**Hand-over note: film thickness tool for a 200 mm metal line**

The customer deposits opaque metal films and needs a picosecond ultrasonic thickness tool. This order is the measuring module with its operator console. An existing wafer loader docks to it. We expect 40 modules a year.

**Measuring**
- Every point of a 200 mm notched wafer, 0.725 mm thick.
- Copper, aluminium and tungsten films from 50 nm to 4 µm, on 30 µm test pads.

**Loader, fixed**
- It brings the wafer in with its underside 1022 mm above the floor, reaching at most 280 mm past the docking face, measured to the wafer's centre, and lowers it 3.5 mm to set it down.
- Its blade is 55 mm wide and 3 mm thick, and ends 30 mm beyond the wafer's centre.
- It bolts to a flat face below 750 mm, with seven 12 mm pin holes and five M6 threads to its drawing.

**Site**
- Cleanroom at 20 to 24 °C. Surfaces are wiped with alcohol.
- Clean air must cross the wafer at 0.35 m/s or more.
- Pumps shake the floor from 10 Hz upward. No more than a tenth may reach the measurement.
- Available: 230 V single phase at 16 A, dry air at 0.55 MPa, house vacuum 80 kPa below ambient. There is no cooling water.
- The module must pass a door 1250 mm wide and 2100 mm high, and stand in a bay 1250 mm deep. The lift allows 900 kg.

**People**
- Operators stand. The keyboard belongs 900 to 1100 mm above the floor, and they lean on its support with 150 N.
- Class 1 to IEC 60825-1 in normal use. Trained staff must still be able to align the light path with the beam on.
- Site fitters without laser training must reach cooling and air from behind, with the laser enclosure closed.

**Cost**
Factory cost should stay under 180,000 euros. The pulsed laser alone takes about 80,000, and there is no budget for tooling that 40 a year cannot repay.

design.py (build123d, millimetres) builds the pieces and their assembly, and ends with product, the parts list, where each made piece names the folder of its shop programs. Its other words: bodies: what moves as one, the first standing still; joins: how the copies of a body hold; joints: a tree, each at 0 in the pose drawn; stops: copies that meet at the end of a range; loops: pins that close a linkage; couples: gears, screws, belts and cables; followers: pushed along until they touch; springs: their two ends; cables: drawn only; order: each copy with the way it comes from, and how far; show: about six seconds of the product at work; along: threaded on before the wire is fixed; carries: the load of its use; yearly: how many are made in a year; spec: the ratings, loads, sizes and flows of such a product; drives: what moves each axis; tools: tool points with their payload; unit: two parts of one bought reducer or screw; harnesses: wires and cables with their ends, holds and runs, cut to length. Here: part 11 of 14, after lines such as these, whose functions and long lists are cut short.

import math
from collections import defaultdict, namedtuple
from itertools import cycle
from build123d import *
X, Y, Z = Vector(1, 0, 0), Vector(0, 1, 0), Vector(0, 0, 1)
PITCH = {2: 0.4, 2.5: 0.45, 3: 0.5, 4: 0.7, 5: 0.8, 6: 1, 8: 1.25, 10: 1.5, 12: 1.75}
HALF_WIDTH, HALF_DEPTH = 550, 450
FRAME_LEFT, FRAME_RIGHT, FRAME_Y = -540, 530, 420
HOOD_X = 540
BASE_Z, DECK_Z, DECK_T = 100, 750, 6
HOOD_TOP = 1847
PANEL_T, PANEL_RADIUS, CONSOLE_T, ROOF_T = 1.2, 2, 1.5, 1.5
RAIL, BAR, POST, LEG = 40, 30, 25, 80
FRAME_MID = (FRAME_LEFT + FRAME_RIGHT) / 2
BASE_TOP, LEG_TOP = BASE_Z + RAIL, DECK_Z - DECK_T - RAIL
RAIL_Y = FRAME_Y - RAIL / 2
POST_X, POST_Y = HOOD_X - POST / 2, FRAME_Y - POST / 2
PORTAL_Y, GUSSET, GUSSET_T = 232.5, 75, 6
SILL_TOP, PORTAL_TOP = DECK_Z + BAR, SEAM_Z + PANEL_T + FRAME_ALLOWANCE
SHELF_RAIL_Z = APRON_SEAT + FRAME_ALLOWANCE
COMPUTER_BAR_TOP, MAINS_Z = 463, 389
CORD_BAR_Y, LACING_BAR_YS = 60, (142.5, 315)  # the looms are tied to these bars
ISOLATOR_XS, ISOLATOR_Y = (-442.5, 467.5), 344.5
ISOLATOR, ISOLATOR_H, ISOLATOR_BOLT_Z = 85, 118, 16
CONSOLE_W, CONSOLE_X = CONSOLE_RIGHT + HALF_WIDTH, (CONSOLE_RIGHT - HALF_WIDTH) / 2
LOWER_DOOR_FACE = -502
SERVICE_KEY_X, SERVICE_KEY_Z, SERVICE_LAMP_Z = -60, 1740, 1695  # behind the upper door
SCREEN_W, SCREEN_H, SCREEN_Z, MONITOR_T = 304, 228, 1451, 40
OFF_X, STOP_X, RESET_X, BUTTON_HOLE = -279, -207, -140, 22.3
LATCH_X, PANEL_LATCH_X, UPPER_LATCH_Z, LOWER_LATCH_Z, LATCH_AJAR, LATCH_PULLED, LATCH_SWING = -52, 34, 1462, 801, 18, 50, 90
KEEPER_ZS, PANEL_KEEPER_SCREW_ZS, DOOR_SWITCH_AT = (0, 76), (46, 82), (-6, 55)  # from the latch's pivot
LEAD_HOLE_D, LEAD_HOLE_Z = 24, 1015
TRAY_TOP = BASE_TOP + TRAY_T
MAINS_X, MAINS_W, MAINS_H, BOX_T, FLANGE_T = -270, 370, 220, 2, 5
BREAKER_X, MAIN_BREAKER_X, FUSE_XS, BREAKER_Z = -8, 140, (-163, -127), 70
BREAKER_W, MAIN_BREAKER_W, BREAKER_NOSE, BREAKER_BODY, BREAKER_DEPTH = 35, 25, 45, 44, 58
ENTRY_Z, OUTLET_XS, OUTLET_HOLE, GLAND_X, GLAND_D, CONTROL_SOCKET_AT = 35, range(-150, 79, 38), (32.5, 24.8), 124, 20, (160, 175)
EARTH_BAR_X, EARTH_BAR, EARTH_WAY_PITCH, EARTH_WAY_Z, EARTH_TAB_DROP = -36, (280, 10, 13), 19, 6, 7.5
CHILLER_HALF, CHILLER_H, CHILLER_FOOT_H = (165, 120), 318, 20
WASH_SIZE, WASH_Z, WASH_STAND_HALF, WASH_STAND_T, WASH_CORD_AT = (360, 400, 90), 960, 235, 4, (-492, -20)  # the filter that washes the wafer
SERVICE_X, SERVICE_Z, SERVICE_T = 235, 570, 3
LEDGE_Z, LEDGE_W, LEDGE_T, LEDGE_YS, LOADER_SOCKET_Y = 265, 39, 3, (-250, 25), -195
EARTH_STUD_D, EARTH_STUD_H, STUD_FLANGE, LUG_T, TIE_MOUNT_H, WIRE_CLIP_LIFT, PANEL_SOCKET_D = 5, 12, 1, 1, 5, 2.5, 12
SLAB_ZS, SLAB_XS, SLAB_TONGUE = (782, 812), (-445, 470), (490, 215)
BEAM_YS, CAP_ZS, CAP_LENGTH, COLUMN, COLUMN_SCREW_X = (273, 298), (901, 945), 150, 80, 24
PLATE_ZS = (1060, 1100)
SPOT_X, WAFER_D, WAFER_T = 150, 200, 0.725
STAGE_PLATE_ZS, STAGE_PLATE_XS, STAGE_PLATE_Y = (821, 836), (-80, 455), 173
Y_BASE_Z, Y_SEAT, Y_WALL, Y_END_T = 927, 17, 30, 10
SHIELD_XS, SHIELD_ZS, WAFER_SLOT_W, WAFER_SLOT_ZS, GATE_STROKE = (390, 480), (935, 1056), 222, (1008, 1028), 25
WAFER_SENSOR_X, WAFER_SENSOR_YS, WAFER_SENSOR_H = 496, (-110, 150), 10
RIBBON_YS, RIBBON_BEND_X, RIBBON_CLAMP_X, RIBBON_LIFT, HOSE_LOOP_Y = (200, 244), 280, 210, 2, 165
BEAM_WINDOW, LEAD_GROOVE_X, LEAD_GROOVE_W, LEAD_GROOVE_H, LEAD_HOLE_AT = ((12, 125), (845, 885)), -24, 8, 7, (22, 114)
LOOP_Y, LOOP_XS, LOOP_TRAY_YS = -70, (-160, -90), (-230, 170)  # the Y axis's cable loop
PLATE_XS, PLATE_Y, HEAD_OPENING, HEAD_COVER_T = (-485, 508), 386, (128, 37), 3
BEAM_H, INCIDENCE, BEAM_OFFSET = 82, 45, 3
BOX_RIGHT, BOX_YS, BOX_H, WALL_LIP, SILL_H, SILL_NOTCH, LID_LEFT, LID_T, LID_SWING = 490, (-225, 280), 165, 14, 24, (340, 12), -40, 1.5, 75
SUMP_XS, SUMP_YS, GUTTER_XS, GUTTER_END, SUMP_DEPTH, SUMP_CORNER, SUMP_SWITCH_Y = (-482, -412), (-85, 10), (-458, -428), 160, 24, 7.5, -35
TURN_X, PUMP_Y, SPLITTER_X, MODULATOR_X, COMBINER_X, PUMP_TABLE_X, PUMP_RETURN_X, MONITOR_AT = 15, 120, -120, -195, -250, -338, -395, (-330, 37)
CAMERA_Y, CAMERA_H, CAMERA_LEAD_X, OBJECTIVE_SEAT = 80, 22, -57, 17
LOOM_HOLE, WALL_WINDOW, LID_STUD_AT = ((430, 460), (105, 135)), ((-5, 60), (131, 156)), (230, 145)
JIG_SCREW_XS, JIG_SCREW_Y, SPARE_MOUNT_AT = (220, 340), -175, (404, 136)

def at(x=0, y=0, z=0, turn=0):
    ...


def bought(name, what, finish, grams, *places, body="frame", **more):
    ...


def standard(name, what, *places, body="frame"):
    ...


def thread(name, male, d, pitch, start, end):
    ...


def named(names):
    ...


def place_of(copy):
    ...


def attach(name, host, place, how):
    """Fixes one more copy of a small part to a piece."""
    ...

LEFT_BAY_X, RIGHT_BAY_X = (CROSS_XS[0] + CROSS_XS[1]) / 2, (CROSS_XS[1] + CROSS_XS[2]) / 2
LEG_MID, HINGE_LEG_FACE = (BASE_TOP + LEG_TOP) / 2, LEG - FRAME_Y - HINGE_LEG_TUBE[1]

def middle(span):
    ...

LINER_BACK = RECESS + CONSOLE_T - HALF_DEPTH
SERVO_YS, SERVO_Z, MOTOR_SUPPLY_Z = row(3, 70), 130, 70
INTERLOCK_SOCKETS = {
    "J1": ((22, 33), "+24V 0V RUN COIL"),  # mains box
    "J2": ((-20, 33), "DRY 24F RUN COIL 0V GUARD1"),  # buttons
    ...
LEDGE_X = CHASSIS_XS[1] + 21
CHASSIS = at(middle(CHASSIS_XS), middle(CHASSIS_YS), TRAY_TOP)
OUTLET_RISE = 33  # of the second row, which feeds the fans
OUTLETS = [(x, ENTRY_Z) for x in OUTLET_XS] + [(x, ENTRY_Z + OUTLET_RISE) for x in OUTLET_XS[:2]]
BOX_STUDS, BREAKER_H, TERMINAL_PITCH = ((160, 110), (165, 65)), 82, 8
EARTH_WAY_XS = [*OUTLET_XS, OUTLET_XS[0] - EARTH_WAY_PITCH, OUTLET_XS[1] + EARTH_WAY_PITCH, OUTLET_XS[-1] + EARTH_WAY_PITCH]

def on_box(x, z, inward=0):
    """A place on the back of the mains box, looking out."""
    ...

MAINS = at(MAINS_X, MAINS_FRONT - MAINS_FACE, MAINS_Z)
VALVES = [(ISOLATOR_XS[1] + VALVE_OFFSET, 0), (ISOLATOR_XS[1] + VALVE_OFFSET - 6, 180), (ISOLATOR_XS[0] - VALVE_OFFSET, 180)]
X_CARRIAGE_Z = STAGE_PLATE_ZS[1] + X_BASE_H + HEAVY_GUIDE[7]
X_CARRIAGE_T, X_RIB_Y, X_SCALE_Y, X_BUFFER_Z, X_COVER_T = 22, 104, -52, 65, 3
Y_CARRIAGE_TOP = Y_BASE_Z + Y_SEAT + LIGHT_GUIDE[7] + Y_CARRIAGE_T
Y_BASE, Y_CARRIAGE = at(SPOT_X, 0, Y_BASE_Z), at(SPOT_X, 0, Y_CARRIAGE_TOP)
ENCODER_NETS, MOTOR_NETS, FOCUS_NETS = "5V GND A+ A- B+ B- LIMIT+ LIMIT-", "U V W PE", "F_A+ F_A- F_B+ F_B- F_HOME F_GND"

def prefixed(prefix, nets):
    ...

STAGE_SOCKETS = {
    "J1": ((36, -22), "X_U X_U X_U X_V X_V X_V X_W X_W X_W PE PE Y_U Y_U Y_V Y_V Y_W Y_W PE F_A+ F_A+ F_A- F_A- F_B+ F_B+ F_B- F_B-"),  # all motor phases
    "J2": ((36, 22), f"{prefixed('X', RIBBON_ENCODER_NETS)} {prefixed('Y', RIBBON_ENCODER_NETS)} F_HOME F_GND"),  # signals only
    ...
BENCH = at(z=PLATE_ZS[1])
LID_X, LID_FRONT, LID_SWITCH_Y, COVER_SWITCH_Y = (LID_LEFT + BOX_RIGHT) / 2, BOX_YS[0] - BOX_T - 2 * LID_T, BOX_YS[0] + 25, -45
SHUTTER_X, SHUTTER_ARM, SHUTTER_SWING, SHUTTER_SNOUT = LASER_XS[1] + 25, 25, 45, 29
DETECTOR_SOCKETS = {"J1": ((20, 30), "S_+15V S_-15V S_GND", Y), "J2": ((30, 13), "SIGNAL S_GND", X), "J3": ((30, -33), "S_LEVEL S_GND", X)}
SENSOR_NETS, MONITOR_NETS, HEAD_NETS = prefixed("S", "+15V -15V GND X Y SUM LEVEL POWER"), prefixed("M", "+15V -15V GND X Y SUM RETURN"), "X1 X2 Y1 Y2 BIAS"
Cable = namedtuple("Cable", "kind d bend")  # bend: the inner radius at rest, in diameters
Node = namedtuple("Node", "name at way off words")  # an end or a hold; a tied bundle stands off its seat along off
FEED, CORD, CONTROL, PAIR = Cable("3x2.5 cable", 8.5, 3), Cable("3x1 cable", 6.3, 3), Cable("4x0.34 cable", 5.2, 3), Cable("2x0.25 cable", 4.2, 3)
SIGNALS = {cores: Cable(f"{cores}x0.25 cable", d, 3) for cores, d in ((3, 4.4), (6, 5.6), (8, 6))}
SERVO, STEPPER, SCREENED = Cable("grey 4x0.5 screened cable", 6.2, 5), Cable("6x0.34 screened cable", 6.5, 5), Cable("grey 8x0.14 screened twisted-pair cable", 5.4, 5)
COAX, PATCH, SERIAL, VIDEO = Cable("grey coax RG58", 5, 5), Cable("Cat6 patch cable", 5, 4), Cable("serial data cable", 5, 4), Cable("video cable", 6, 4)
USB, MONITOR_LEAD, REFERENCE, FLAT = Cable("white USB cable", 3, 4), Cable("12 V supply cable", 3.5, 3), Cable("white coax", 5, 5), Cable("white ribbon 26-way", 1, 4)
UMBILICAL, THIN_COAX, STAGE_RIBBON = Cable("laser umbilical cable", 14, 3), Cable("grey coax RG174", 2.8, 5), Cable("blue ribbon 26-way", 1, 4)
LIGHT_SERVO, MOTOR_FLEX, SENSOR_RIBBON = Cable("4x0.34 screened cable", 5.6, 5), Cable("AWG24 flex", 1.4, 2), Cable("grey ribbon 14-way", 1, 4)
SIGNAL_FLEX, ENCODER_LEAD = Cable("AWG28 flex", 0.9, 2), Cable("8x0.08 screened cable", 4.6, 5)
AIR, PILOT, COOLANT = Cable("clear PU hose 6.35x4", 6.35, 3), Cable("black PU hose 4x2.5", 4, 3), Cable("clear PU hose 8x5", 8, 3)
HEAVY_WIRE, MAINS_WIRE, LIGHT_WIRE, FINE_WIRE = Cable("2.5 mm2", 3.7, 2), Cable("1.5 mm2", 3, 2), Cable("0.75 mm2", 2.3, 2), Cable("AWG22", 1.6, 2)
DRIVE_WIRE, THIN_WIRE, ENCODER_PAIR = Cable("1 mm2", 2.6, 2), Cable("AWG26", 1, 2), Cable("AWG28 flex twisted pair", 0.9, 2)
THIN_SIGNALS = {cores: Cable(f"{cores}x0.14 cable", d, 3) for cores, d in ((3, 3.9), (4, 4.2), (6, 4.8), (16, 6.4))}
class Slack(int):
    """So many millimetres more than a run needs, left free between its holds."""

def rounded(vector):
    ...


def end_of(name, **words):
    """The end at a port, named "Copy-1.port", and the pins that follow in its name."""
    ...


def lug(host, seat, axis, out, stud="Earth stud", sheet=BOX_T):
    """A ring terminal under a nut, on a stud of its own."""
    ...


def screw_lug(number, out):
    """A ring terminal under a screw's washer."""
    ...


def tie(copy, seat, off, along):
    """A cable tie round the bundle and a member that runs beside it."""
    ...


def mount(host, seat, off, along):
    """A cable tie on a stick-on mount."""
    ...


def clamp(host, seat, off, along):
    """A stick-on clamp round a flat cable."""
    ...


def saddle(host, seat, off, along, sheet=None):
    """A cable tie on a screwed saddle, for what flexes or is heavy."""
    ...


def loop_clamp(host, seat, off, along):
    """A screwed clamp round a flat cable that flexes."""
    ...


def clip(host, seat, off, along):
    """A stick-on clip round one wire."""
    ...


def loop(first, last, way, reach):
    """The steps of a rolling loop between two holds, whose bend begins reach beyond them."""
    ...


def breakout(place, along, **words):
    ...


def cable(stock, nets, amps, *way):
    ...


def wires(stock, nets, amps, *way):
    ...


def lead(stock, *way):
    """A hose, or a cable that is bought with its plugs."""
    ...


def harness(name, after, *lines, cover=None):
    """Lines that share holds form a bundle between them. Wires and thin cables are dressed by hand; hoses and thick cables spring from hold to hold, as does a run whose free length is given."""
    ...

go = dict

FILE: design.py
attach("Tie mount", "Rear wall-1", BENCH * at(SPARE_MOUNT_AT[0], BOX_YS[1], SPARE_MOUNT_AT[1]) * Rot(90, 0, 0), "glue")  # a spare
bought("Ribbon clamp", "self-adhesive clamp for a flat cable 33 wide", "#a0a0a0 plastic", 2)
bought("Wire clip", "self-adhesive wire clip 22 x 14", "#9aa0a4 plastic", 1)
bought("Tie saddle", "screw-down cable tie saddle 18 x 12, M4", "black plastic", 1)
bought("Loop clamp", "screw-down clamp for a flat cable 33 wide, M3", "#a0a0a0 plastic", 2)
bought("Earth stud", "flanged weld stud M5 x 12", "steel", 2, material="mild steel S235")
standard("Box stud", f"STUD M{EARTH_STUD_D}x{EARTH_STUD_H}")
bought("Earth nut", "nut M5 with captive toothed washer", "zinc steel", 1.5)
thread("Earth stud", True, EARTH_STUD_D, PITCH[EARTH_STUD_D], (0, 0, STUD_FLANGE), (0, 0, EARTH_STUD_H))
thread("Earth nut", False, EARTH_STUD_D, PITCH[EARTH_STUD_D], (0, 0, 0), (0, 0, 5))


# ======================================================================== Mains wiring

DECK_UNDER, LACING_Z, LACING_UNDER = DECK_Z - DECK_T, COMPUTER_BAR_TOP - POST / 2, COMPUTER_BAR_TOP - POST
MIDDLE_X, MIDDLE_Z, POST_INNER = FRAME_MID + (RAIL - BAR) / 2, COMPUTER_BAR_TOP - BAR / 2, POST / 2 - POST_X


def in_box(**coordinates):
    """A step to coordinates of the mains box."""
    return {axis: value + origin for axis, origin in zip("xyz", MAINS.position) if (value := coordinates.get(axis)) is not None}


def behind_bar(x):
    """Holds what comes down from the deck panel."""
    return mount("Lacing bar-3", (x, LACING_BAR_YS[1] + POST / 2, LACING_Z), Y, -Z)


def before_bar(x):
    """Holds what comes down from the computer."""
    return mount("Lacing bar-2", (x, LACING_BAR_YS[0] - POST / 2, LACING_Z), -Y, -Z)


def under_bar(x):
    return mount("Lacing bar-2", (x, LACING_BAR_YS[0], LACING_UNDER), -Z, -Y)


def under_shelf(x, y, along=-Y):
    return mount("Computer shelf-1", (x, y, COMPUTER_BAR_TOP), -Z, along)


def on_tray(x, y, along):
    return mount("Right tray-1", (x, y, TRAY_TOP), Z, along)


def on_deck(x, y, along):
    return mount("Deck-1", (x, y, DECK_Z), Z, along)


def under_deck(x, y):
    return mount("Deck-1", (x, y, DECK_UNDER), -Z, Y)


def up_post(post, *heights):
    return [tie(post, (POST_INNER, place_of(post).position.Y, z), X, Z) for z in heights]


BOX_WIRED, BAYS_FILLED, MAINS_AMPS = "Fuse holder-1", "@services", 10.4
# Where two live or neutral wires share a terminal they are of one size, in a twin ferrule or a piggyback receptacle.
harness("Main breaker line", BOX_WIRED,
        wires(HEAVY_WIRE, "N L", MAINS_AMPS, "Terminal-1.top.2.3", in_box(z=185), in_box(x=MAIN_BREAKER_X, y=-100), "Main breaker-1.top"),
        wires(HEAVY_WIRE, "PE", 0, "Terminal-1.top", in_box(z=185), in_box(x=150, y=95), in_box(z=150), lug("Mains box-1", on_box(*BOX_STUDS[0], BOX_T).position, -Y, Z, "Box stud")))
harness("Filter line", BOX_WIRED,
        wires(HEAVY_WIRE, "N1 L1", MAINS_AMPS, "Main breaker-1.bottom", in_box(z=5), in_box(y=-60, z=24), in_box(y=-30), in_box(x=50, y=52), "Mains filter-1.bottom"))
FUSE_FORK = breakout((MAINS * at(middle(FUSE_XS), -40, 125)).position, -Z)
harness("Contactor line", BOX_WIRED,
        wires(HEAVY_WIRE, "N2 L2", MAINS_AMPS, "Mains filter-1.top", in_box(z=190), in_box(x=-10, y=42), "Contactor-1.top"),
        wires(HEAVY_WIRE, "PE", 0, "Earth terminal-1.top", in_box(z=190), in_box(x=50, y=52), "Mains filter-1.top.3"),
        wires(HEAVY_WIRE, "N2", 0.3, "Contactor-1.top.1", in_box(z=190), in_box(x=middle(FUSE_XS), y=-40), FUSE_FORK, "Fuse holder-1.line"),
        wires(HEAVY_WIRE, "L2", 0.3, "Contactor-1.top.2", FUSE_FORK, "Fuse holder-2.line"))
FUSED_FORK = breakout((MAINS * at(middle(FUSE_XS), -25, 55)).position, Y)
harness("Control supply line", BOX_WIRED,
        *[wires(LIGHT_WIRE, net, 0.3, f"Fuse holder-{k}.load", FUSED_FORK, in_box(x=-80, y=30), f"Control supply-1.bottom.{k}") for k, net in ((1, "N8"), (2, "L8"))])
CONTROL_FORK = breakout((MAINS * at(10, 88, 200)).position, -X)
harness("Contactor coil", BOX_WIRED,
        wires(LIGHT_WIRE, "+24V 0V", 1, "Control socket-1.inner", in_box(y=100), in_box(x=140, y=98, z=206), in_box(x=60), CONTROL_FORK, in_box(x=-80, y=30), "Control supply-1.top"),
        wires(LIGHT_WIRE, "RUN COIL", 0.2, "Control socket-1.inner.3.4", CONTROL_FORK, "Contactor-1.coil.3.2"),
        wires(LIGHT_WIRE, "0V", 0.2, "Control supply-1.top.2", CONTROL_FORK, "Contactor-1.coil.1"))
harness("Breaker line", BOX_WIRED,
        wires(HEAVY_WIRE, "N3 L3", MAINS_AMPS, "Contactor-1.bottom", in_box(z=70), in_box(x=20, y=-20), in_box(z=150), in_box(x=44.5, y=-100), "Breaker-4.top"),
        *[wires(HEAVY_WIRE, "N3 L3", amps, f"Breaker-{k + 1}.top", in_box(z=150), -X * BREAKER_W, f"Breaker-{k}.top") for k, amps in ((3, 8.1), (2, 6.7), (1, 5.2))])
# Each outlet: its breaker, the current and the load
LOADS = [(1, 4.8, "Laser supply"), (2, 1.5, "Chiller"), (3, 1.4, "Motor supply"), (4, 0.5, "Fan filter"), (4, 1, "Computer"), (4, 0.3, "Signal unit"), (4, 0.5, "Modulator driver"),
         (1, 0.15, "Wafer filter"), (1, 0.25, "Exhaust fans")]
harness("Outlet wiring", BOX_WIRED,
        *[wires(MAINS_WIRE, f"N{k + 3} L{k + 3}", sum(amps for breaker, amps, _ in LOADS if breaker == k), f"Breaker-{k}.bottom", in_box(z=8), in_box(y=-85), in_box(y=-60, z=24), in_box(y=-40),
                in_box(x=OUTLET_XS[k - 1], y=45, z=ENTRY_Z), f"Outlet-{k}.tabs") for k in (1, 2, 3, 4)],
        *[wires(MAINS_WIRE, "N7 L7", 1.8, f"Outlet-{k}.tabs", in_box(y=62), X * OUTLET_XS.step, f"Outlet-{k + 1}.tabs") for k in (4, 5, 6)],
        wires(MAINS_WIRE, "N4 L4", 0.4, "Outlet-1.tabs", in_box(y=62), Z * OUTLET_RISE, "Outlet-8.tabs"),
        wires(MAINS_WIRE, "N4 L4", 0.25, "Outlet-8.tabs", in_box(y=62), X * OUTLET_XS.step, "Outlet-9.tabs"))
# Each outlet has an earth lead of its own, and each terminal of the bar holds one wire.
OVER_FLOOR = BOX_T + EARTH_WAY_Z
for number, ((_, z), x) in enumerate(zip(OUTLETS, EARTH_WAY_XS), 1):
    down = [in_box(y=58, z=OVER_FLOOR)] if z == ENTRY_Z else [in_box(x=x), in_box(z=OVER_FLOOR)]
    harness(f"Outlet earth {number}", BOX_WIRED, wires(MAINS_WIRE, "PE", 0, f"Outlet-{number}.earth", *down, f"Earth bar-1.way {number}"))
harness("Earth bar feed", BOX_WIRED,
        wires(HEAVY_WIRE, "PE", 0, "Earth terminal-1.bottom", in_box(x=EARTH_WAY_XS[-1], z=60), in_box(z=OVER_FLOOR), f"Earth bar-1.way {len(EARTH_WAY_XS)}"))
harness("Mains feed", BAYS_FILLED,
        cable(FEED, "PE N L", MAINS_AMPS, "Mains inlet-1.cord", mount("Centre leg-2", (FRAME_MID, FRAME_Y - RAIL, 520), -Y, -Z), go(z=COMPUTER_BAR_TOP + 8), go(y=320), go(x=-22, y=270),
              *[mount("Middle bar-2", (MIDDLE_X - BAR / 2, y, MIDDLE_Z), -X, -Y) for y in (200, 10)],
              breakout(on_box(GLAND_X, ENTRY_Z, -8).position, -Y, by="Feed gland-1"), in_box(y=73), "Terminal-1.bottom"))
harness("Frame earth", BAYS_FILLED,
        wires(HEAVY_WIRE, "PE", 0, lug("Mains box-1", on_box(*BOX_STUDS[1]).position, Y, X, "Box stud"), go(x=-45, y=-135), lug("Middle bar-1", (FRAME_MID - RAIL / 2, -80, MAINS_Z - BAR / 2), -X, -Y)))


def cord(outlet, *way):
    breaker, amps, load = LOADS[outlet - 1]
    return cable(CORD, f"N{breaker + 3} PE L{breaker + 3}", amps, f"Outlet-{outlet}.mains", *way, f"{load}-1.mains")


harness("Laser cord", BAYS_FILLED, cord(1, mount("Lacing bar-1", (MAINS_X + OUTLET_XS[0], CORD_BAR_Y, MAINS_Z), Z, Y), go(y=117)))
harness("Chiller cord", BAYS_FILLED, cord(2))
harness("Exhaust cord", BAYS_FILLED, cord(9, mount("Chiller-1", (MAINS_X + OUTLET_XS[1], 160, TRAY_TOP + BOX_T + CHILLER_H), Z, Y)))
harness("Wafer filter cord", "@wafer filter", cord(8, go(y=WASH_CORD_AT[1], z=520), mount("Deck cross rail-1", (FRAME_LEFT + RAIL, WASH_CORD_AT[1], LEG_TOP + RAIL / 2), X, Z)))
TO_RIGHT_BAY = [tie("Lacing bar-1", (x, CORD_BAR_Y, MAINS_Z), Z, X) for x in (-150, -45)] + [go(x=35)]
harness("Right bay cords", BAYS_FILLED,
        cord(3, *TO_RIGHT_BAY, under_shelf(170, 25, X), go(x=232, z=430), go(z=330)), cord(5, *TO_RIGHT_BAY, go(x=57.5, y=104)), cord(6, *TO_RIGHT_BAY), cord(7, *TO_RIGHT_BAY))
harness("Fan cord", "@roof",
        cord(4, go(x=-285, z=DECK_UNDER - 50), under_deck(-285, -20), under_deck(-285, 260), go(y=ISOLATOR_Y), go(z=785), go(x=-330, y=404), on_deck(-400, 404, -X), go(x=-490, z=785), go(x=POST_INNER + 4, z=860),
             *up_post("Mid post-2", 940), go(x=-509, y=389, z=1020), go(z=1070), *up_post("Hood post-3", 1150, 1440, 1730), go(z=HOOD_TOP - 60)))


# ======================================================================== Drives and signals

DELAY_ENCODER_NETS = "5V GND A+ A- B+ B- Z+ Z-"  # the delay axis finds its home on a buffer, then on the encoder's index
SERVO_AXES = ((1, "X", 2), (2, "Y", 1.5), (3, "D", 1.5))  # the drive, the prefix of its nets, and the motor's amps
DRIVE_CHAIN = ["Servo drive-3", "Servo drive-2", "Servo drive-1", "Stepper drive-1"]
harness("Drive supply", "Interlock board-1",
        wires(DRIVE_WIRE, "+48V RTN", 6, "Motor supply-1.output", go(x=300), go(x=350, y=-90, z=233), "Servo drive-3.supply"),
        wires(FINE_WIRE, "STO_A STO_B 0V", 0.05, "Interlock board-1.J4", go(x=265), go(x=300, z=240), go(x=350, y=-90, z=233), "Servo drive-3.supply.3.4.5"),
        *[wires(stock, nets, amps, f"{drive}.supply{pins}", -X * 15, *way, f"{following}.supply{pins}")
          for drive, following, way in zip(DRIVE_CHAIN, DRIVE_CHAIN[1:], ([-Y * 70], [-Y * 70], [go(x=290, y=-260), go(x=262, y=-245, z=306)]))
          for stock, nets, amps, pins in ((DRIVE_WIRE, "+48V RTN", 4.5, ""), (FINE_WIRE, "STO_A STO_B 0V", 0.05, ".3.4.5"))])
MOTOR_LOOM = [behind_bar(235), go(z=395), under_bar(285), go(y=55), under_shelf(285, -35), under_shelf(285, -105)]
harness("Motor loom", BAYS_FILLED,
        *[cable(SERVO, prefixed(axis, MOTOR_NETS), amps, f"Motor socket-{k}.lower", *MOTOR_LOOM[:5 if k == 3 else 6], go(y=CHASSIS.position.Y + SERVO_YS[k - 1]), go(z=TRAY_TOP + SERVO_Z), f"Servo drive-{k}.motor")
          for k, axis, amps in SERVO_AXES],
        cable(STEPPER, FOCUS_NETS, 1, "Focus socket-1.lower", *MOTOR_LOOM, "Stepper drive-1.motor"), cover="ties")
ENCODER_LOOM = [behind_bar(314), go(z=395), under_bar(316), go(y=55), under_shelf(316, -35), under_shelf(316, -105)]
harness("Encoder loom", BAYS_FILLED,
        *[cable(SCREENED, prefixed(axis, DELAY_ENCODER_NETS if axis == "D" else ENCODER_NETS), 0.1, f"Panel socket-{k}.lower",
                *ENCODER_LOOM[:5 if k == 3 else 6], go(y=CHASSIS.position.Y + SERVO_YS[k - 1]), f"Servo drive-{k}.encoder")
          for k, axis, _ in SERVO_AXES])
harness("Drive bus", BAYS_FILLED, lead(PATCH, "Computer-1.bus", before_bar(355), go(z=400), go(x=416, y=-90), "Servo drive-3.bus in"))
for drive, following in zip(DRIVE_CHAIN, DRIVE_CHAIN[1:]):
    harness(f"Bus to {following}", "Interlock board-1", lead(PATCH, f"{drive}.bus out", *[go(x=340, y=-270, z=422)] * following.startswith("Stepper"), f"{following}.bus in"))
harness("Control cable", BAYS_FILLED,
        cable(CONTROL, INTERLOCK_SOCKETS["J1"][1], 1, "Control socket-1.outer", go(y=-60), go(x=-60, z=425), mount("Middle bar-2", (MIDDLE_X, -60, COMPUTER_BAR_TOP - BAR), -Z, X),
              under_shelf(190, -90, X), go(x=247), "Interlock board-1.J1"))
TO_BOARD = [under_bar(200), go(y=90), go(x=255, y=0, z=360)]
harness("Control loom", BAYS_FILLED,
        cable(THIN_SIGNALS[16], INTERLOCK_SOCKETS["J6"][1], 0.2, "Guard socket-1.lower", behind_bar(170), go(z=415), *TO_BOARD, "Interlock board-1.J6"),
        cable(SIGNALS[8], INTERLOCK_SOCKETS["J5"][1], 0.15, "Valve manifold-1.valves", go(x=200, z=430), mount("Lacing bar-3", (200, LACING_BAR_YS[1], LACING_UNDER), -Z, -Y), *TO_BOARD, "Interlock board-1.J5"))
harness("Computer lines", BAYS_FILLED, cable(THIN_SIGNALS[16], INTERLOCK_SOCKETS["J7"][1], 0.01, "Computer-1.lines", before_bar(235), go(z=410), go(x=250, y=-20), "Interlock board-1.J7"))
TO_LEFT_BAY = [go(x=268), go(y=30), go(y=62, z=200), go(z=TRAY_TOP + 10), on_tray(215, 62, -X), on_tray(125, 62, -X), go(x=60, y=72, z=182), mount("Left tray-1", (-60, 72, TRAY_TOP), Z, -X)]
harness("Laser interlock", BAYS_FILLED,
        cable(PAIR, "LASER_1 LASER_2", 0.02, "Interlock board-1.J9.1.2", *TO_LEFT_BAY, go(x=-90), go(x=-140, y=112, z=TRAY_TOP + 80), go(x=LEFT_BAY_X + 80), "Laser supply-1.interlock"),
        cable(PAIR, "ALLOWED COOLED", 0.02, "Interlock board-1.J9.3.4", *TO_LEFT_BAY, go(x=-95), go(z=275), go(x=LEFT_BAY_X + 110), "Chiller-1.alarm"),
        cable(PAIR, "SUMP_DRY DRY", 0.2, "Interlock board-1.J9.5.6", *TO_LEFT_BAY, mount("Left tray-1", (-215, 72, TRAY_TOP), Z, -X), go(x=LEFT_BAY_X), go(z=215), go(y=112), "Leak switch-1.contacts"))
harness("Lock-in data", BAYS_FILLED, lead(SERIAL, "Computer-1.serial", before_bar(110), "Signal unit-1.serial"))
CAMERA_NETS = prefixed("C", "12V GND VIDEO+ VIDEO- HSYNC VSYNC TRIGGER RETURN")
harness("Camera cable", BAYS_FILLED,
        cable(SCREENED, CAMERA_NETS, 0.25, "Panel socket-4.lower", go(z=520), mount("Lacing bar-2", (147, LACING_BAR_YS[0], COMPUTER_BAR_TOP), Z, -Y), "Computer-1.camera"))
TO_LOCK_IN = behind_bar(105)
harness("Detector loom", BAYS_FILLED, cable(SCREENED, SENSOR_NETS, 0.1, "Panel socket-5.lower", TO_LOCK_IN, go(x=30, y=290, z=350), "Signal unit-1.sensors"),
        lead(COAX, "Coax socket-1.lower", TO_LOCK_IN, go(x=45, y=250, z=345), "Signal unit-1.detector"))
harness("Modulator feed", BAYS_FILLED, lead(COAX, "Coax socket-2.lower", behind_bar(60), go(z=TRAY_TOP + 7.5), on_tray(60, 280, -Y), "Modulator driver-1.output"))

# Behind the docking window, the lock-in's reference runs forward on top of the loader's flat cable.
harness("Loader cable", BAYS_FILLED,
        lead(FLAT, end_of("Computer-1.loader", exit=list(Y))[0], go(y=75), go(z=LEDGE_Z + RIBBON_LIFT), go(y=42), go(x=LEDGE_X), clamp("Loader ledge-1", (LEDGE_X, -70, LEDGE_Z), Z, -Y),
             end_of("Loader socket-1.computer", exit=list(Y))[0]))
harness("Reference", BAYS_FILLED,
        lead(REFERENCE, end_of("Signal unit panel-1.reference", exit=list(-Z))[0], go(x=LEDGE_X, z=LEDGE_Z + 15), tie("Loader ledge-1", (LEDGE_X, 18, LEDGE_Z + 1), Z, -Y), go(y=-55, z=LEDGE_Z + 8), go(y=-90),
             go(x=LEDGE_X + 12, y=-150, z=LEDGE_Z + 14), go(y=-260), go(x=480, y=-320, z=240), on_tray(380, -320, -X), go(x=200, y=-355), "Modulator driver-1.reference"))
harness("Loader loop", BAYS_FILLED,
        cable(THIN_SIGNALS[6], INTERLOCK_SOCKETS["J8"][1], 0.1, "Loader socket-1.loop", go(y=-300), go(x=470, z=400), under_shelf(400, -300, -X), under_shelf(295, -300, -X), go(x=262), go(y=-200, z=296), "Interlock board-1.J8"))


# ======================================================================== Console wiring

RISER = [tie("Centre leg-1", (FRAME_MID, RAIL - FRAME_Y, 580), Y, Z), go(x=-125, y=-ISOLATOR_Y, z=690), go(z=800), mount("Shelf rail-1", (-125, POST - FRAME_Y, SHELF_RAIL_Z + POST / 2), Y, Z),
         go(z=1005), go(x=-200, y=-POST_Y), tie("Shelf rail-1", (-340, -POST_Y, SHELF_RAIL_Z + POST), Z, -X)]
TO_HINGE = [go(x=-503), go(y=-385, z=1030), go(z=1075), *up_post("Hood post-1", 1130)]
ONTO_DOOR = [245, mount("Upper door-1", (-495, CONSOLE_T - HALF_DEPTH, 1350), Y, Z)]  # it twists along the door's axis
FROM_COMPUTER = [go(y=112), go(x=-5, z=520), *[mount("Computer shelf-1", (12, y, COMPUTER_BAR_TOP + BOX_T), Z, -Y) for y in (-10, -260)], go(x=FRAME_MID, y=-370), *RISER]
FROM_BOARD = [go(x=245), go(z=452), under_shelf(190, -145, -X), mount("Middle bar-2", (MIDDLE_X, -260, COMPUTER_BAR_TOP - BAR), -Z, -X), go(x=-40), go(y=-365, z=500), *RISER]
TO_BUTTONS = [*FROM_BOARD, *TO_HINGE, *ONTO_DOOR, go(z=1375), go(x=-475, y=-405), go(z=1295), mount("Screen liner-1", (-400, LINER_BACK, 1295), Y, X)]
BUTTON_FORK = mount("Screen liner-1", (-245, LINER_BACK, 1295), Y, X)
OVER_DOOR = [*FROM_BOARD, *TO_HINGE, *up_post("Hood post-1", 1420, 1720), go(z=HOOD_TOP - POST - 7), *[mount("Top rail-1", (x, -POST_Y, HOOD_TOP - POST), -Z, X) for x in (-380, -120)]]
DOWN_LATCH_POST = [*OVER_DOOR, go(x=FRAME_MID - POST / 2 - 4), tie("Latch post-1", (FRAME_MID - POST / 2, -POST_Y, 1630), -X, -Z)]
harness("Console", "Mouse-1",
        lead(VIDEO, "Computer-1.video", *FROM_COMPUTER, *TO_HINGE, *ONTO_DOOR, go(y=-385, z=SCREEN_Z + 30), "Monitor-1.video"),
        lead(MONITOR_LEAD, "Computer-1.monitor", *FROM_COMPUTER, *TO_HINGE, *ONTO_DOOR, go(y=-385, z=SCREEN_Z - 10), "Monitor-1.supply"),
        cable(SIGNALS[3], "DRY 24F GUARD1", 0.2, "Interlock board-1.J2.1.2.6", *TO_BUTTONS, BUTTON_FORK, go(x=STOP_X, y=-384), "Stop switch-1.contacts.1.3.4"),
        cable(SIGNALS[3], "RUN COIL 0V", 0.2, "Interlock board-1.J2.3.4.5", *TO_BUTTONS, BUTTON_FORK, go(x=RESET_X, y=-384), "Reset button-1.contacts"),
        wires(FINE_WIRE, "STOP", 0.2, "Off button-1.contacts.1", go(z=1280), go(x=-285, y=-408, z=1295), BUTTON_FORK, "Stop switch-1.contacts.2"),
        wires(FINE_WIRE, "RUN", 0.2, "Off button-1.contacts.2", BUTTON_FORK, "Reset button-1.contacts.1"),
        cable(THIN_SIGNALS[4], "GUARD4 DOOR_A WATCH4 DOOR_B", 0.1, "Interlock board-1.J3.1.2.3.4", *DOWN_LATCH_POST, "Door switch-1.contacts"),
        cable(THIN_SIGNALS[4], "DOOR_A GUARD5 DOOR_B WATCH5", 0.1, "Interlock board-1.J10.7.8.9.10", *DOWN_LATCH_POST,
              go(z=1590), go(y=-368), go(x=PANEL_LATCH_X + DOOR_SWITCH_AT[0]), go(y=-431), "Door switch-3.contacts"),
        cable(THIN_SIGNALS[6], "GUARD3 GUARD4 WATCH3 WATCH4 ALIGN_A ALIGN_B", 0.25, "Interlock board-1.J10", *OVER_DOOR, go(x=-90), go(x=SERVICE_KEY_X, y=-352, z=1790), "Service key switch-1.contacts"),
        wires(THIN_WIRE, "ALIGN_A ALIGN_B", 0.02, "Service key switch-1.contacts.5.6", go(y=-358), go(z=SERVICE_LAMP_Z), "Service lamp-1.contacts"),
        cable(THIN_SIGNALS[4], "GUARD1 GUARD2 0V WATCH2", 0.25, "Interlock board-1.J3.5.6.7.8", *FROM_BOARD[:7], go(x=-100, y=-ISOLATOR_Y, z=690), go(z=770),
              *[hold("Mid post-3", (FRAME_MID, POST - FRAME_Y, z), Y, Z) for hold, z in ((mount, 815), (tie, 885))], go(z=912), go(x=LATCH_X + DOOR_SWITCH_AT[0], y=-385), go(y=-483), "Door switch-2.contacts"))

harness("Keyboard lead", "Mouse-1",
        lead(USB, "Computer-1.keyboard", *FROM_COMPUTER, go(x=-370), go(z=LEAD_HOLE_Z), go(x=CONSOLE_X - 4), go(y=-468), go(x=-330, y=-475), go(x=-385, y=-461, z=1022), "Keyboard-1.lead"))
harness("Mouse lead", "Mouse-1",
        lead(USB, "Computer-1.mouse", *FROM_COMPUTER, go(x=-365), go(z=LEAD_HOLE_Z - 4), go(x=CONSOLE_X + 4), go(y=-466, z=LEAD_HOLE_Z), go(x=-210), go(x=-160, y=-456, z=990), go(x=-115, y=-470), "Mouse-1.lead"))
harness("Upper door earth", "Mouse-1",
        wires(HEAVY_WIRE, "PE", 0, lug("Top rail-1", (-500, -FRAME_Y, HOOD_TOP - POST / 2), -Y, -Z), 190, lug("Upper door-1", (-495, CONSOLE_T - HALF_DEPTH, 1650), Y, Z)))
harness("Lower door earth", "Mouse-1",
        wires(HEAVY_WIRE, "PE", 0, lug("Hinge leg-1", (FRAME_LEFT + RAIL, HINGE_LEG_FACE + 13, 680), X, -Y), 235, lug("Lower door-1", (-515, LOWER_DOOR_FACE + CONSOLE_T, 530), Y, Z)))


# ======================================================================== Air, vacuum and coolant

harness("Air inlet", "Valve manifold-1", lead(AIR, "Bulkhead fitting-1.inner", go(z=SERVICE_Z + 10), "Filter regulator-1.in"))
harness("Regulated air", "Valve manifold-1", lead(AIR, "Filter regulator-1.out", "Valve manifold-1.air"))
harness("Vacuum inlet", "Valve manifold-1", lead(AIR, "Bulkhead fitting-2.inner", go(z=460), go(x=210, y=406), "Valve manifold-1.vacuum"))
AIR_LINES = {
    "Levelling supply": ("Valve manifold-1.isolators", go(z=LEG_TOP - 35), mount("Deck rail-2", (300, RAIL_Y, LEG_TOP), -Z, X), go(x=385), go(y=ISOLATOR_Y), go(z=DECK_Z + 7), "Air tee-1.left"),
    "Rear valve supply": ("Air tee-1.branch", go(x=VALVES[1][0]), "Levelling valve-2.in"),
    "Levelling main": ("Air tee-1.right", "Air tee-2.right"),
    "Front valve supply": ("Air tee-2.left", on_deck(415, -80, -Y), "Levelling valve-1.in"),
    "Left valve supply": ("Air tee-2.branch", *[on_deck(x, 100, -X) for x in (130, -110, -350)], go(x=VALVES[2][0]), "Levelling valve-3.in"),
    "Front isolator": ("Levelling valve-1.out", go(x=ISOLATOR_XS[1], z=DECK_Z + 14), "Isolator-3.air"),
    "Rear isolator": ("Levelling valve-2.out", go(x=ISOLATOR_XS[1], z=DECK_Z + 14), "Isolator-4.air"),
    "Left isolators": ("Levelling valve-3.out", go(y=190, z=770), go(x=-445, z=DECK_Z + 7), "Air tee-3.branch"),
    "Left rear isolator": ("Air tee-3.right", "Isolator-2.air"),
    "Left front isolator": ("Air tee-3.left", go(y=100, z=DECK_Z + 14), on_deck(-400, -60, -Y), "Isolator-1.air"),
}
for title, way in AIR_LINES.items():
    harness(title, "@valve 2", lead(PILOT, *way))

# The laser's lines hang slack between the frame and the floating base
COOLANT_WAY = [go(x=-225, z=DECK_UNDER - 13), saddle("Deck-1", (-225, 250, DECK_UNDER), -Z, Y), 260, go(y=352), go(z=810), saddle("Side beam-2", (-225, BEAM_YS[1], 920), Y, Z), go(y=335, z=1030), go(z=PLATE_ZS[1] + 18),
               mount("Optics plate-1", (-330, 335, PLATE_ZS[1]), Z, -X), go(x=-440, z=PLATE_ZS[1] + 25), go(y=260), mount("Optics plate-1", (-440, 180, PLATE_ZS[1]), Z, -Y)]
harness("Coolant", "@optics", *[lead(COOLANT, f"Chiller-1.{key}", *COOLANT_WAY, f"Laser head-1.{key}") for key in ("flow", "return")])
harness("Umbilical", "@optics",
        lead(UMBILICAL, "Laser supply-1.umbilical", go(y=300), go(x=-33, y=RAIL_Y), tie("Centre leg-2", (FRAME_MID - RAIL / 2, RAIL_Y, 470), -X, Z), 490, go(x=-135, y=ISOLATOR_Y, z=680), go(z=800),
             saddle("Side beam-2", (-140, BEAM_YS[1], 920), Y, Z), go(y=345, z=1030), go(z=PLATE_ZS[1] + 68), go(x=-450), go(y=250), mount("Optics plate-1", (-468, 130, PLATE_ZS[1]), Z, -Y), "Laser head-1.umbilical"))


# ======================================================================== Stage wiring

STAGE_IN, UNDER_Y_BASE = "Plain washer-6", Y_BASE_Z - 3.4


def in_window(x):
    """Holds what hangs slack from the deck, where it passes the rear side beam."""
    return [Slack(6), go(z=BEAM_WINDOW[1][0] + 11), go(x=x), mount("Side beam-2", (x, middle(BEAM_YS), BEAM_WINDOW[1][0]), Z, -Y)]


def threaded(ref, pins=""):
    """A plug of the carriage board whose housing goes on once its wires are threaded."""
    return end_of(f"Carriage board-1.{ref}{pins}", fitted_in_place=True)


TO_STAGE = in_window(65)
harness("Stage motors", STAGE_IN,
        *[cable(LIGHT_SERVO, prefixed(axis, MOTOR_NETS), amps, f"Motor socket-{k}.upper", *TO_STAGE, f"Stage board-1.J{k + 2}") for k, axis, amps in SERVO_AXES[:2]],
        cable(STEPPER, FOCUS_NETS, 1, "Focus socket-1.upper", *TO_STAGE, "Stage board-1.J7"))
TO_INTERFACES = [*in_window(108), go(y=138, z=847), mount("Stage plate-1", (165, 138, STAGE_PLATE_ZS[1]), Z, X)]
harness("Stage encoders", STAGE_IN,
        *[cable(SCREENED, prefixed(axis, ENCODER_NETS), 0.1, f"Panel socket-{k}.upper", *TO_INTERFACES, f"Encoder interface-{k}.drive") for k, axis, _ in SERVO_AXES[:2]])
TO_STAGE_BOARD = [mount("Stage plate-1", (210, 148, STAGE_PLATE_ZS[1]), Z, -X), go(x=150, y=152), go(x=100, y=160, z=852)]
harness("Interface leads", STAGE_IN,
        *[cable(ENCODER_LEAD, prefixed(axis, ENCODER_NETS), 0.1, f"Encoder interface-{k}.head", *TO_STAGE_BOARD, f"Stage board-1.J{k + 4}") for k, axis, _ in SERVO_AXES[:2]])
for ref, y, amps in zip(("J1", "J2"), RIBBON_YS, (0.75, 0.1)):
    clamps = loop_clamp("Slab-1", (RIBBON_CLAMP_X, y, SLAB_ZS[1]), Z, X), loop_clamp("Y base-1", (RIBBON_CLAMP_X, y, Y_BASE_Z), -Z, -X)
    harness(f"Stage ribbon {ref}", STAGE_IN,
            cable(STAGE_RIBBON, STAGE_SOCKETS[ref][1], amps, end_of(f"Stage board-1.{ref}", exit=list(X))[0], Slack(1), *loop(*clamps, X, RIBBON_BEND_X - RIBBON_CLAMP_X),
                  Slack(1), end_of(f"Carriage board-1.{ref}", exit=list(X))[0]))
GROOVE_X, GROOVE_Z = SPOT_X + LEAD_GROOVE_X, X_CARRIAGE_Z + 3.5
X_LEADS_TIE = mount("Y base-1", (GROOVE_X, 148, Y_BASE_Z), -Z, -Y)
for title, stock, nets, amps, ref, x, y, unit in (("X coil leads", MOTOR_FLEX, MOTOR_NETS, 2, "J3", GROOVE_X + 1.8, 54, "X motor coil-1"),
                                                  ("X read head leads", SIGNAL_FLEX, ENCODER_NETS, 0.1, "J5", GROOVE_X - 1.8, X_SCALE_Y, "Read head-1")):
    harness(title, "@loop tray", wires(stock, prefixed("X", nets), amps, threaded(ref), go(y=172), go(z=UNDER_Y_BASE - 4), X_LEADS_TIE,
                                        go(x=x, y=122, z=UNDER_Y_BASE), go(y=X_RIB_Y), go(z=GROOVE_Z), go(y=y), f"{unit}.lead"), cover="twisted")
LOOP_FOOT_X, LOOP_HEAD_X = (SPOT_X + x for x in LOOP_XS)
Y_LOOP = [mount("Loop tray-1", (LOOP_FOOT_X, 110, Y_BASE_Z + CONSOLE_T), Z, -Y),
          *loop(saddle("Loop tray-1", (LOOP_FOOT_X, LOOP_Y, Y_BASE_Z + CONSOLE_T), Z, -Y, CONSOLE_T),
                saddle("Loop tab-1", (LOOP_HEAD_X, LOOP_Y, Y_CARRIAGE_TOP + BOX_T), Z, Y, BOX_T), -Y, 62)]
ONTO_Y_CARRIAGE = [go(x=40), go(x=LOOP_FOOT_X, y=185, z=Y_BASE_Z + 10), *Y_LOOP, go(y=30), mount("Y carriage-1", (SPOT_X - 62, 72, Y_CARRIAGE_TOP), Z, Y)]
UNDER_Y_CARRIAGE = [go(y=LEAD_HOLE_AT[1], z=Y_CARRIAGE_TOP + 7), go(x=SPOT_X + LEAD_HOLE_AT[0]), breakout((Y_CARRIAGE * at(*LEAD_HOLE_AT, -8)).position, -Z)]
HOSE_LOOP = loop(saddle("Stage plate-1", (RIBBON_CLAMP_X, HOSE_LOOP_Y, STAGE_PLATE_ZS[1]), Z, X), saddle("Y base-1", (RIBBON_CLAMP_X, HOSE_LOOP_Y, Y_BASE_Z), -Z, -X), X, 70)
harness("Y carriage loom", STAGE_IN,
        lead(PILOT, "Valve manifold-1.chuck", go(z=LEG_TOP - 7), mount("Deck rail-2", (100, RAIL_Y, LEG_TOP), -Z, -X), go(x=42, y=380), go(y=ISOLATOR_Y, z=735), *in_window(28),
             go(y=HOSE_LOOP_Y), mount("Stage plate-1", (75, HOSE_LOOP_Y, STAGE_PLATE_ZS[1]), Z, X), *HOSE_LOOP, mount("Y base-1", (90, HOSE_LOOP_Y, Y_BASE_Z), -Z, -X),
             go(x=40, y=190), go(x=LOOP_FOOT_X, z=Y_BASE_Z + 10), *Y_LOOP, "Chuck fitting-1.vacuum"),
        wires(MOTOR_FLEX, prefixed("Y", MOTOR_NETS), 1.5, threaded("J4"), *ONTO_Y_CARRIAGE, *UNDER_Y_CARRIAGE, go(z=Y_CARRIAGE_TOP - 19), "Y motor coil-1.lead"),
        wires(ENCODER_PAIR, prefixed("Y", ENCODER_NETS), 0.1, threaded("J6"), *ONTO_Y_CARRIAGE, *UNDER_Y_CARRIAGE, go(z=Y_CARRIAGE_TOP - 19), "Read head-2.lead"),  # four twisted pairs
        wires(MOTOR_FLEX, FOCUS_NETS, 1, threaded("J7"), *ONTO_Y_CARRIAGE, go(y=100), "Focus motor-1.lead"), cover="braid")
ALIGNER_AT, ALIGNER_OUT = place_of("Aligner plug-1").position, -place_of("Aligner plug-1").z_axis.direction
harness("Aligner lead", "Aligner plug-1",
        cable(Cable("grey 6x0.25 cable", 5.6, 3), prefixed("A", "TX+ TX- RX+ RX- GND READY"), 0.01, "Computer-1.aligner", go(z=DECK_UNDER - 8),
              *[mount("Deck-1", (188, y, DECK_UNDER), -Z, -Y) for y in (20, -270)], go(y=-ISOLATOR_Y), go(x=240, z=DECK_Z + 8), on_deck(310, -311, X),
              Slack(4), go(x=360), go(y=-190), go(x=500), go(z=SLAB_ZS[1] + 10), go(x=460), mount("Slab-1", (400, -232, SLAB_ZS[1]), Z, -X), go(x=ALIGNER_AT.X),
              Node("Aligner plug-1", ALIGNER_AT, ALIGNER_OUT, None, {"on": "Aligner plug-1", "drawn": "Aligner plug-1", "by": "Mini-Fit 2x3", "at": rounded(ALIGNER_AT), "out": rounded(ALIGNER_OUT)})))
EARTH_FORK = [go(y=163), mount("Stage plate-1", (445, 163, STAGE_PLATE_ZS[1]), Z, X)]
harness("Stage earths", STAGE_IN,
        wires(HEAVY_WIRE, "EARTH", 0, screw_lug(3, Y), *EARTH_FORK, Slack(6), go(x=POST_X - POST / 2 - 3), lug("Portal post-2", (POST_X - POST / 2, PORTAL_Y, 845), -X, -Y)),
        wires(HEAVY_WIRE, "EARTH", 0, screw_lug(2, Y), *EARTH_FORK, go(x=475), go(y=195, z=830), go(x=440, y=210, z=814), screw_lug(5, -Y)),
        wires(HEAVY_WIRE, "EARTH", 0, screw_lug(1, Y), *EARTH_FORK, go(x=475), go(y=BEAM_YS[0] - 2, z=880), screw_lug(6, X)))


# ======================================================================== Optics and gate wiring

OPTICS_IN = "@optics"


def on_bench(x, y, along=-X):
    return mount("Optics plate-1", (x, y, PLATE_ZS[1]), Z, along)


def on_right_wall(y, z):
    return mount("Right wall-1", (BOX_RIGHT, y, PLATE_ZS[1] + z), -X, -Y)


UNDER_PLATE = mount("Optics plate-1", (230, 330, PLATE_ZS[0]), -Z, X)
INTO_BOX = [UNDER_PLATE, go(x=386), mount("Optics plate-1", (400, 332, PLATE_ZS[1] - 10), -X, Z), go(x=430, y=345, z=1205),
            breakout(place_of("Loom grommet-1").position, -Y, by="Loom grommet-1"), on_right_wall(212, 102)]
TO_HEAD = [*INTO_BOX, go(x=465, y=150, z=1165), go(x=430, y=138, z=1114), on_bench(365, 135), on_bench(215, 137)]
ALONG_WALL = [*INTO_BOX, on_right_wall(95, 68)]
TO_FRONT = [*ALONG_WALL, go(y=-20, z=1122), on_right_wall(-130, 22)]
ALONG_SILL = [on_bench(455, -200), go(x=420, y=-214), go(x=362), go(x=335, y=-147), go(x=290, z=1109), on_bench(222, -160), go(x=140, y=-200, z=1109), on_bench(60, -200)]
BEHIND_LASER = [go(x=-23), on_bench(-23, -105, Y), go(y=COVER_SWITCH_Y), on_bench(-240, COVER_SWITCH_Y)]
TO_SUMP = [*ALONG_SILL, *BEHIND_LASER, on_bench(-385, COVER_SWITCH_Y)]
TO_WAFER_SENSOR = [UNDER_PLATE, go(x=270), go(x=310, y=288), mount("Optics plate-1", (370, 288, PLATE_ZS[0]), -Z, X), go(x=WAFER_SENSOR_X),
                   mount("Optics plate-1", (WAFER_SENSOR_X, 250, PLATE_ZS[0]), -Z, -Y), go(y=220), go(x=520, y=180)]
TO_COVER = [*TO_SUMP, go(x=-412), go(z=PLATE_ZS[1] + 100), go(x=PLATE_XS[0] + 5)]
OVER_BEAM = [mount("Isolator cap-4", (ISOLATOR_XS[1] + ISOLATOR / 2 - CAP_LENGTH, 365, middle(CAP_ZS)), -X, Z), go(x=365, y=340, z=975), mount("Side beam-2", (385, middle(BEAM_YS), CAP_ZS[1]), Z, -Y),
             mount("Shield-1", (450, 130, SHIELD_ZS[0] + PANEL_T), Z, -Y)]
FROM_MANIFOLD = [go(z=LEG_TOP - 30), mount("Deck rail-2", (330, FRAME_Y - RAIL + 8, LEG_TOP), -Z, X), go(x=375, y=375), go(y=ISOLATOR_Y + 8, z=735), go(z=780)]


def from_deck(socket):
    """Slack from a socket of the deck panel up to the optics plate."""
    return [f"{socket}.upper", Slack(8), go(x=min(place_of(socket).position.X, 170), y=330, z=PLATE_ZS[0] - 14)]


def controls(*pins):
    first, *rest = from_deck("Guard socket-1")
    return [".".join([first, *map(str, pins)]), *rest]


harness("Optics loom", OPTICS_IN,
        cable(SERVO, prefixed("D", MOTOR_NETS), 1.5, *from_deck("Motor socket-3"), *INTO_BOX, "Delay motor-1.motor"),
        cable(SCREENED, prefixed("D", DELAY_ENCODER_NETS), 0.1, *from_deck("Panel socket-3"), *INTO_BOX, "Delay motor-1.encoder"),
        cable(SCREENED, CAMERA_NETS, 0.25, *from_deck("Panel socket-4"), *TO_HEAD, go(x=SPOT_X + CAMERA_LEAD_X, y=CAMERA_Y + 70), go(y=CAMERA_Y), "Camera-1.video"),
        lead(COAX, *from_deck("Coax socket-2"), *TO_HEAD, go(x=110), on_bench(20, 75), on_bench(-130, 35), go(x=MODULATOR_X + 15), go(z=PLATE_ZS[1] + BEAM_H), "Modulator-1.drive"),
        cable(SCREENED, SENSOR_NETS, 0.1, *from_deck("Panel socket-5"), *ALONG_WALL, "Amplifier card-1.J1"),
        cable(THIN_COAX, DETECTOR_SOCKETS["J2"][1], 0, *from_deck("Coax socket-1"), *ALONG_WALL, go(x=464, y=20, z=1160), go(y=-75), go(x=435.4, z=1195), "Detector board-1.J2"),
        wires(THIN_WIRE, "24F LAMP", 0.15, *controls(9, 10), *TO_HEAD, go(x=SPOT_X, y=150), "Vision lamp-1.lead"),
        wires(THIN_WIRE, "SAFE_A SAFE_B", 0.1, *controls(2, 4), *TO_FRONT, go(y=LID_SWITCH_Y), "Lid switch-1.contacts.2.4"),
        wires(THIN_WIRE, "SHUTTER+ SHUTTER- 24F SHUT", 0.2, *controls(5, 6, 7, 8), *TO_FRONT, go(x=480, y=-200, z=1108), *ALONG_SILL, go(x=SHUTTER_X - 10), go(z=PLATE_ZS[1] + 25), "Shutter solenoid-1.lead"),
        wires(FINE_WIRE, MONITOR_NETS, 0.02, "Amplifier card-1.J4", go(y=-200), go(z=1108), *ALONG_SILL, *BEHIND_LASER,
              go(x=MONITOR_AT[0] + 47), go(y=MONITOR_AT[1]), go(z=PLATE_ZS[1] + BEAM_H), "Beam monitor-1.lead"),
        wires(THIN_WIRE, "GUARD5 WATCH5", 0.1, *controls(1, 3), *TO_FRONT, *TO_COVER, "Lid switch-2.contacts.1.3"),
        wires(THIN_WIRE, "GUARD6 WATCH6", 0.1, "Lid switch-1.contacts.1.3", TO_FRONT[-1], *TO_COVER, "Lid switch-2.contacts.2.4"),
        wires(THIN_WIRE, "24F SUMP_DRY", 0.2, *controls(7, 14), *TO_FRONT, *TO_SUMP, go(x=-403), go(y=SUMP_SWITCH_Y, z=PLATE_ZS[1] + 43), go(x=PLATE_XS[0] + 15), "Leak switch-2.contacts"),
        wires(THIN_WIRE, "24F CLEAR", 0.02, *controls(15, 16), *TO_WAFER_SENSOR, "Wafer sensor-1.contact"),
        cable(THIN_SIGNALS[3], "24F UP DOWN", 0.01, *controls(11, 12, 13), UNDER_PLATE, go(x=305, y=365, z=1000), go(z=872), go(x=351), *OVER_BEAM, "Gate cylinder-1.reeds"),
        *[lead(PILOT, f"Valve manifold-1.gate {key}", *FROM_MANIFOLD, *OVER_BEAM, f"Gate cylinder-1.{key}") for key in ("up", "down")],
        wires(HEAVY_WIRE, "EARTH", 0, screw_lug(9, X), Slack(8), go(x=0), go(x=60, y=340, z=PLATE_ZS[0] - 14), *TO_HEAD[:-1], go(x=338), screw_lug(7, Y)), cover="ties")
TO_DETECTOR = breakout((462, -30, 1215), Z)
harness("Detector leads", "@stay",
        wires(FINE_WIRE, DETECTOR_SOCKETS["J1"][1], 0.05, "Amplifier card-1.J2", TO_DETECTOR, go(z=1242), go(x=435.4, y=-17), "Detector board-1.J1"),
        wires(FINE_WIRE, DETECTOR_SOCKETS["J3"][1], 0, "Amplifier card-1.J2.4.5", TO_DETECTOR, go(z=1232), go(x=455, y=-62), go(z=1149), go(x=435.4), "Detector board-1.J3"))
harness("Position sensor leads", "@stay", wires(SIGNAL_FLEX, HEAD_NETS, 0, "Position sensor-1.lead", go(x=477.4), "Amplifier card-1.J3"), cover="sleeve")
LID_UNDER = PLATE_ZS[1] + BOX_H
harness("Lid bond", "@lid",
        wires(LIGHT_WIRE, "BOND", 0, lug("Optics lid-1", (*LID_STUD_AT, LID_UNDER), -Z, X, "Box stud", LID_T), *[clip("Optics lid-1", (x, y, LID_UNDER), -Z, X) for x, y in ((302, 145), (350, 158))],
              go(x=395), clip("Optics lid-1", (395, 185, LID_UNDER), -Z, Y), 165, go(x=370, y=225), go(x=305, y=255),
              clip("Rear wall-1", (335, BOX_YS[1], 1238), -Y, X), go(x=375), go(x=420, y=260, z=1200), go(x=482, y=200, z=1185),
              clip("Right wall-1", (BOX_RIGHT, 125, 1185), -X, -Y), go(y=100), go(x=462, y=104, z=1160), go(z=1103), screw_lug(8, Y)))
# The wafer sensor's flat cable hangs slack in the portal and goes on to the loader, which feeds and reads it.
TO_LOADER, FROM_LOADER = Vector(HOOD_X + 1, -110, SILL_TOP + 2), Y.rotate(Axis.Z, 20)
harness("Wafer sensor cable", OPTICS_IN,
        lead(SENSOR_RIBBON, end_of("Wafer sensor-1.loader", exit=list(Y))[0], Slack(2), go(y=200, z=1020), go(x=503, y=205, z=880), go(x=515, y=150, z=828), go(x=520, y=60, z=796), go(x=522, y=0, z=TO_LOADER.Z),
             Node("Loader", TO_LOADER, FROM_LOADER, None, {"by": "open", "at": rounded(TO_LOADER), "out": rounded(FROM_LOADER), "row": rounded(FROM_LOADER.cross(Z))})))


# ======================================================================== Order of assembly

DRIVEN = set()
WELDED_FRAME = "Hinge leg, Middle bar, Lacing bar, Deck rail, Deck cross rail, Deck, Mid post, Portal post, Top rail"


def put(names, way=Z, travel=60):
    return [{"put": named(names), "from": list(way), "travel": travel}]


def led(names, *moves):
    """Brought in along several straight moves, listed from its place outward."""
    return [{"put": named(names), "path": [list(move) for move in moves]}]


def own(names, way=Z, travel=30):
    """Each copy comes from a way given in its own coordinates."""
    return [step for copy in named(names) for step in put(copy, (place_of(copy) * at(*way)).position - place_of(copy).position, travel)]
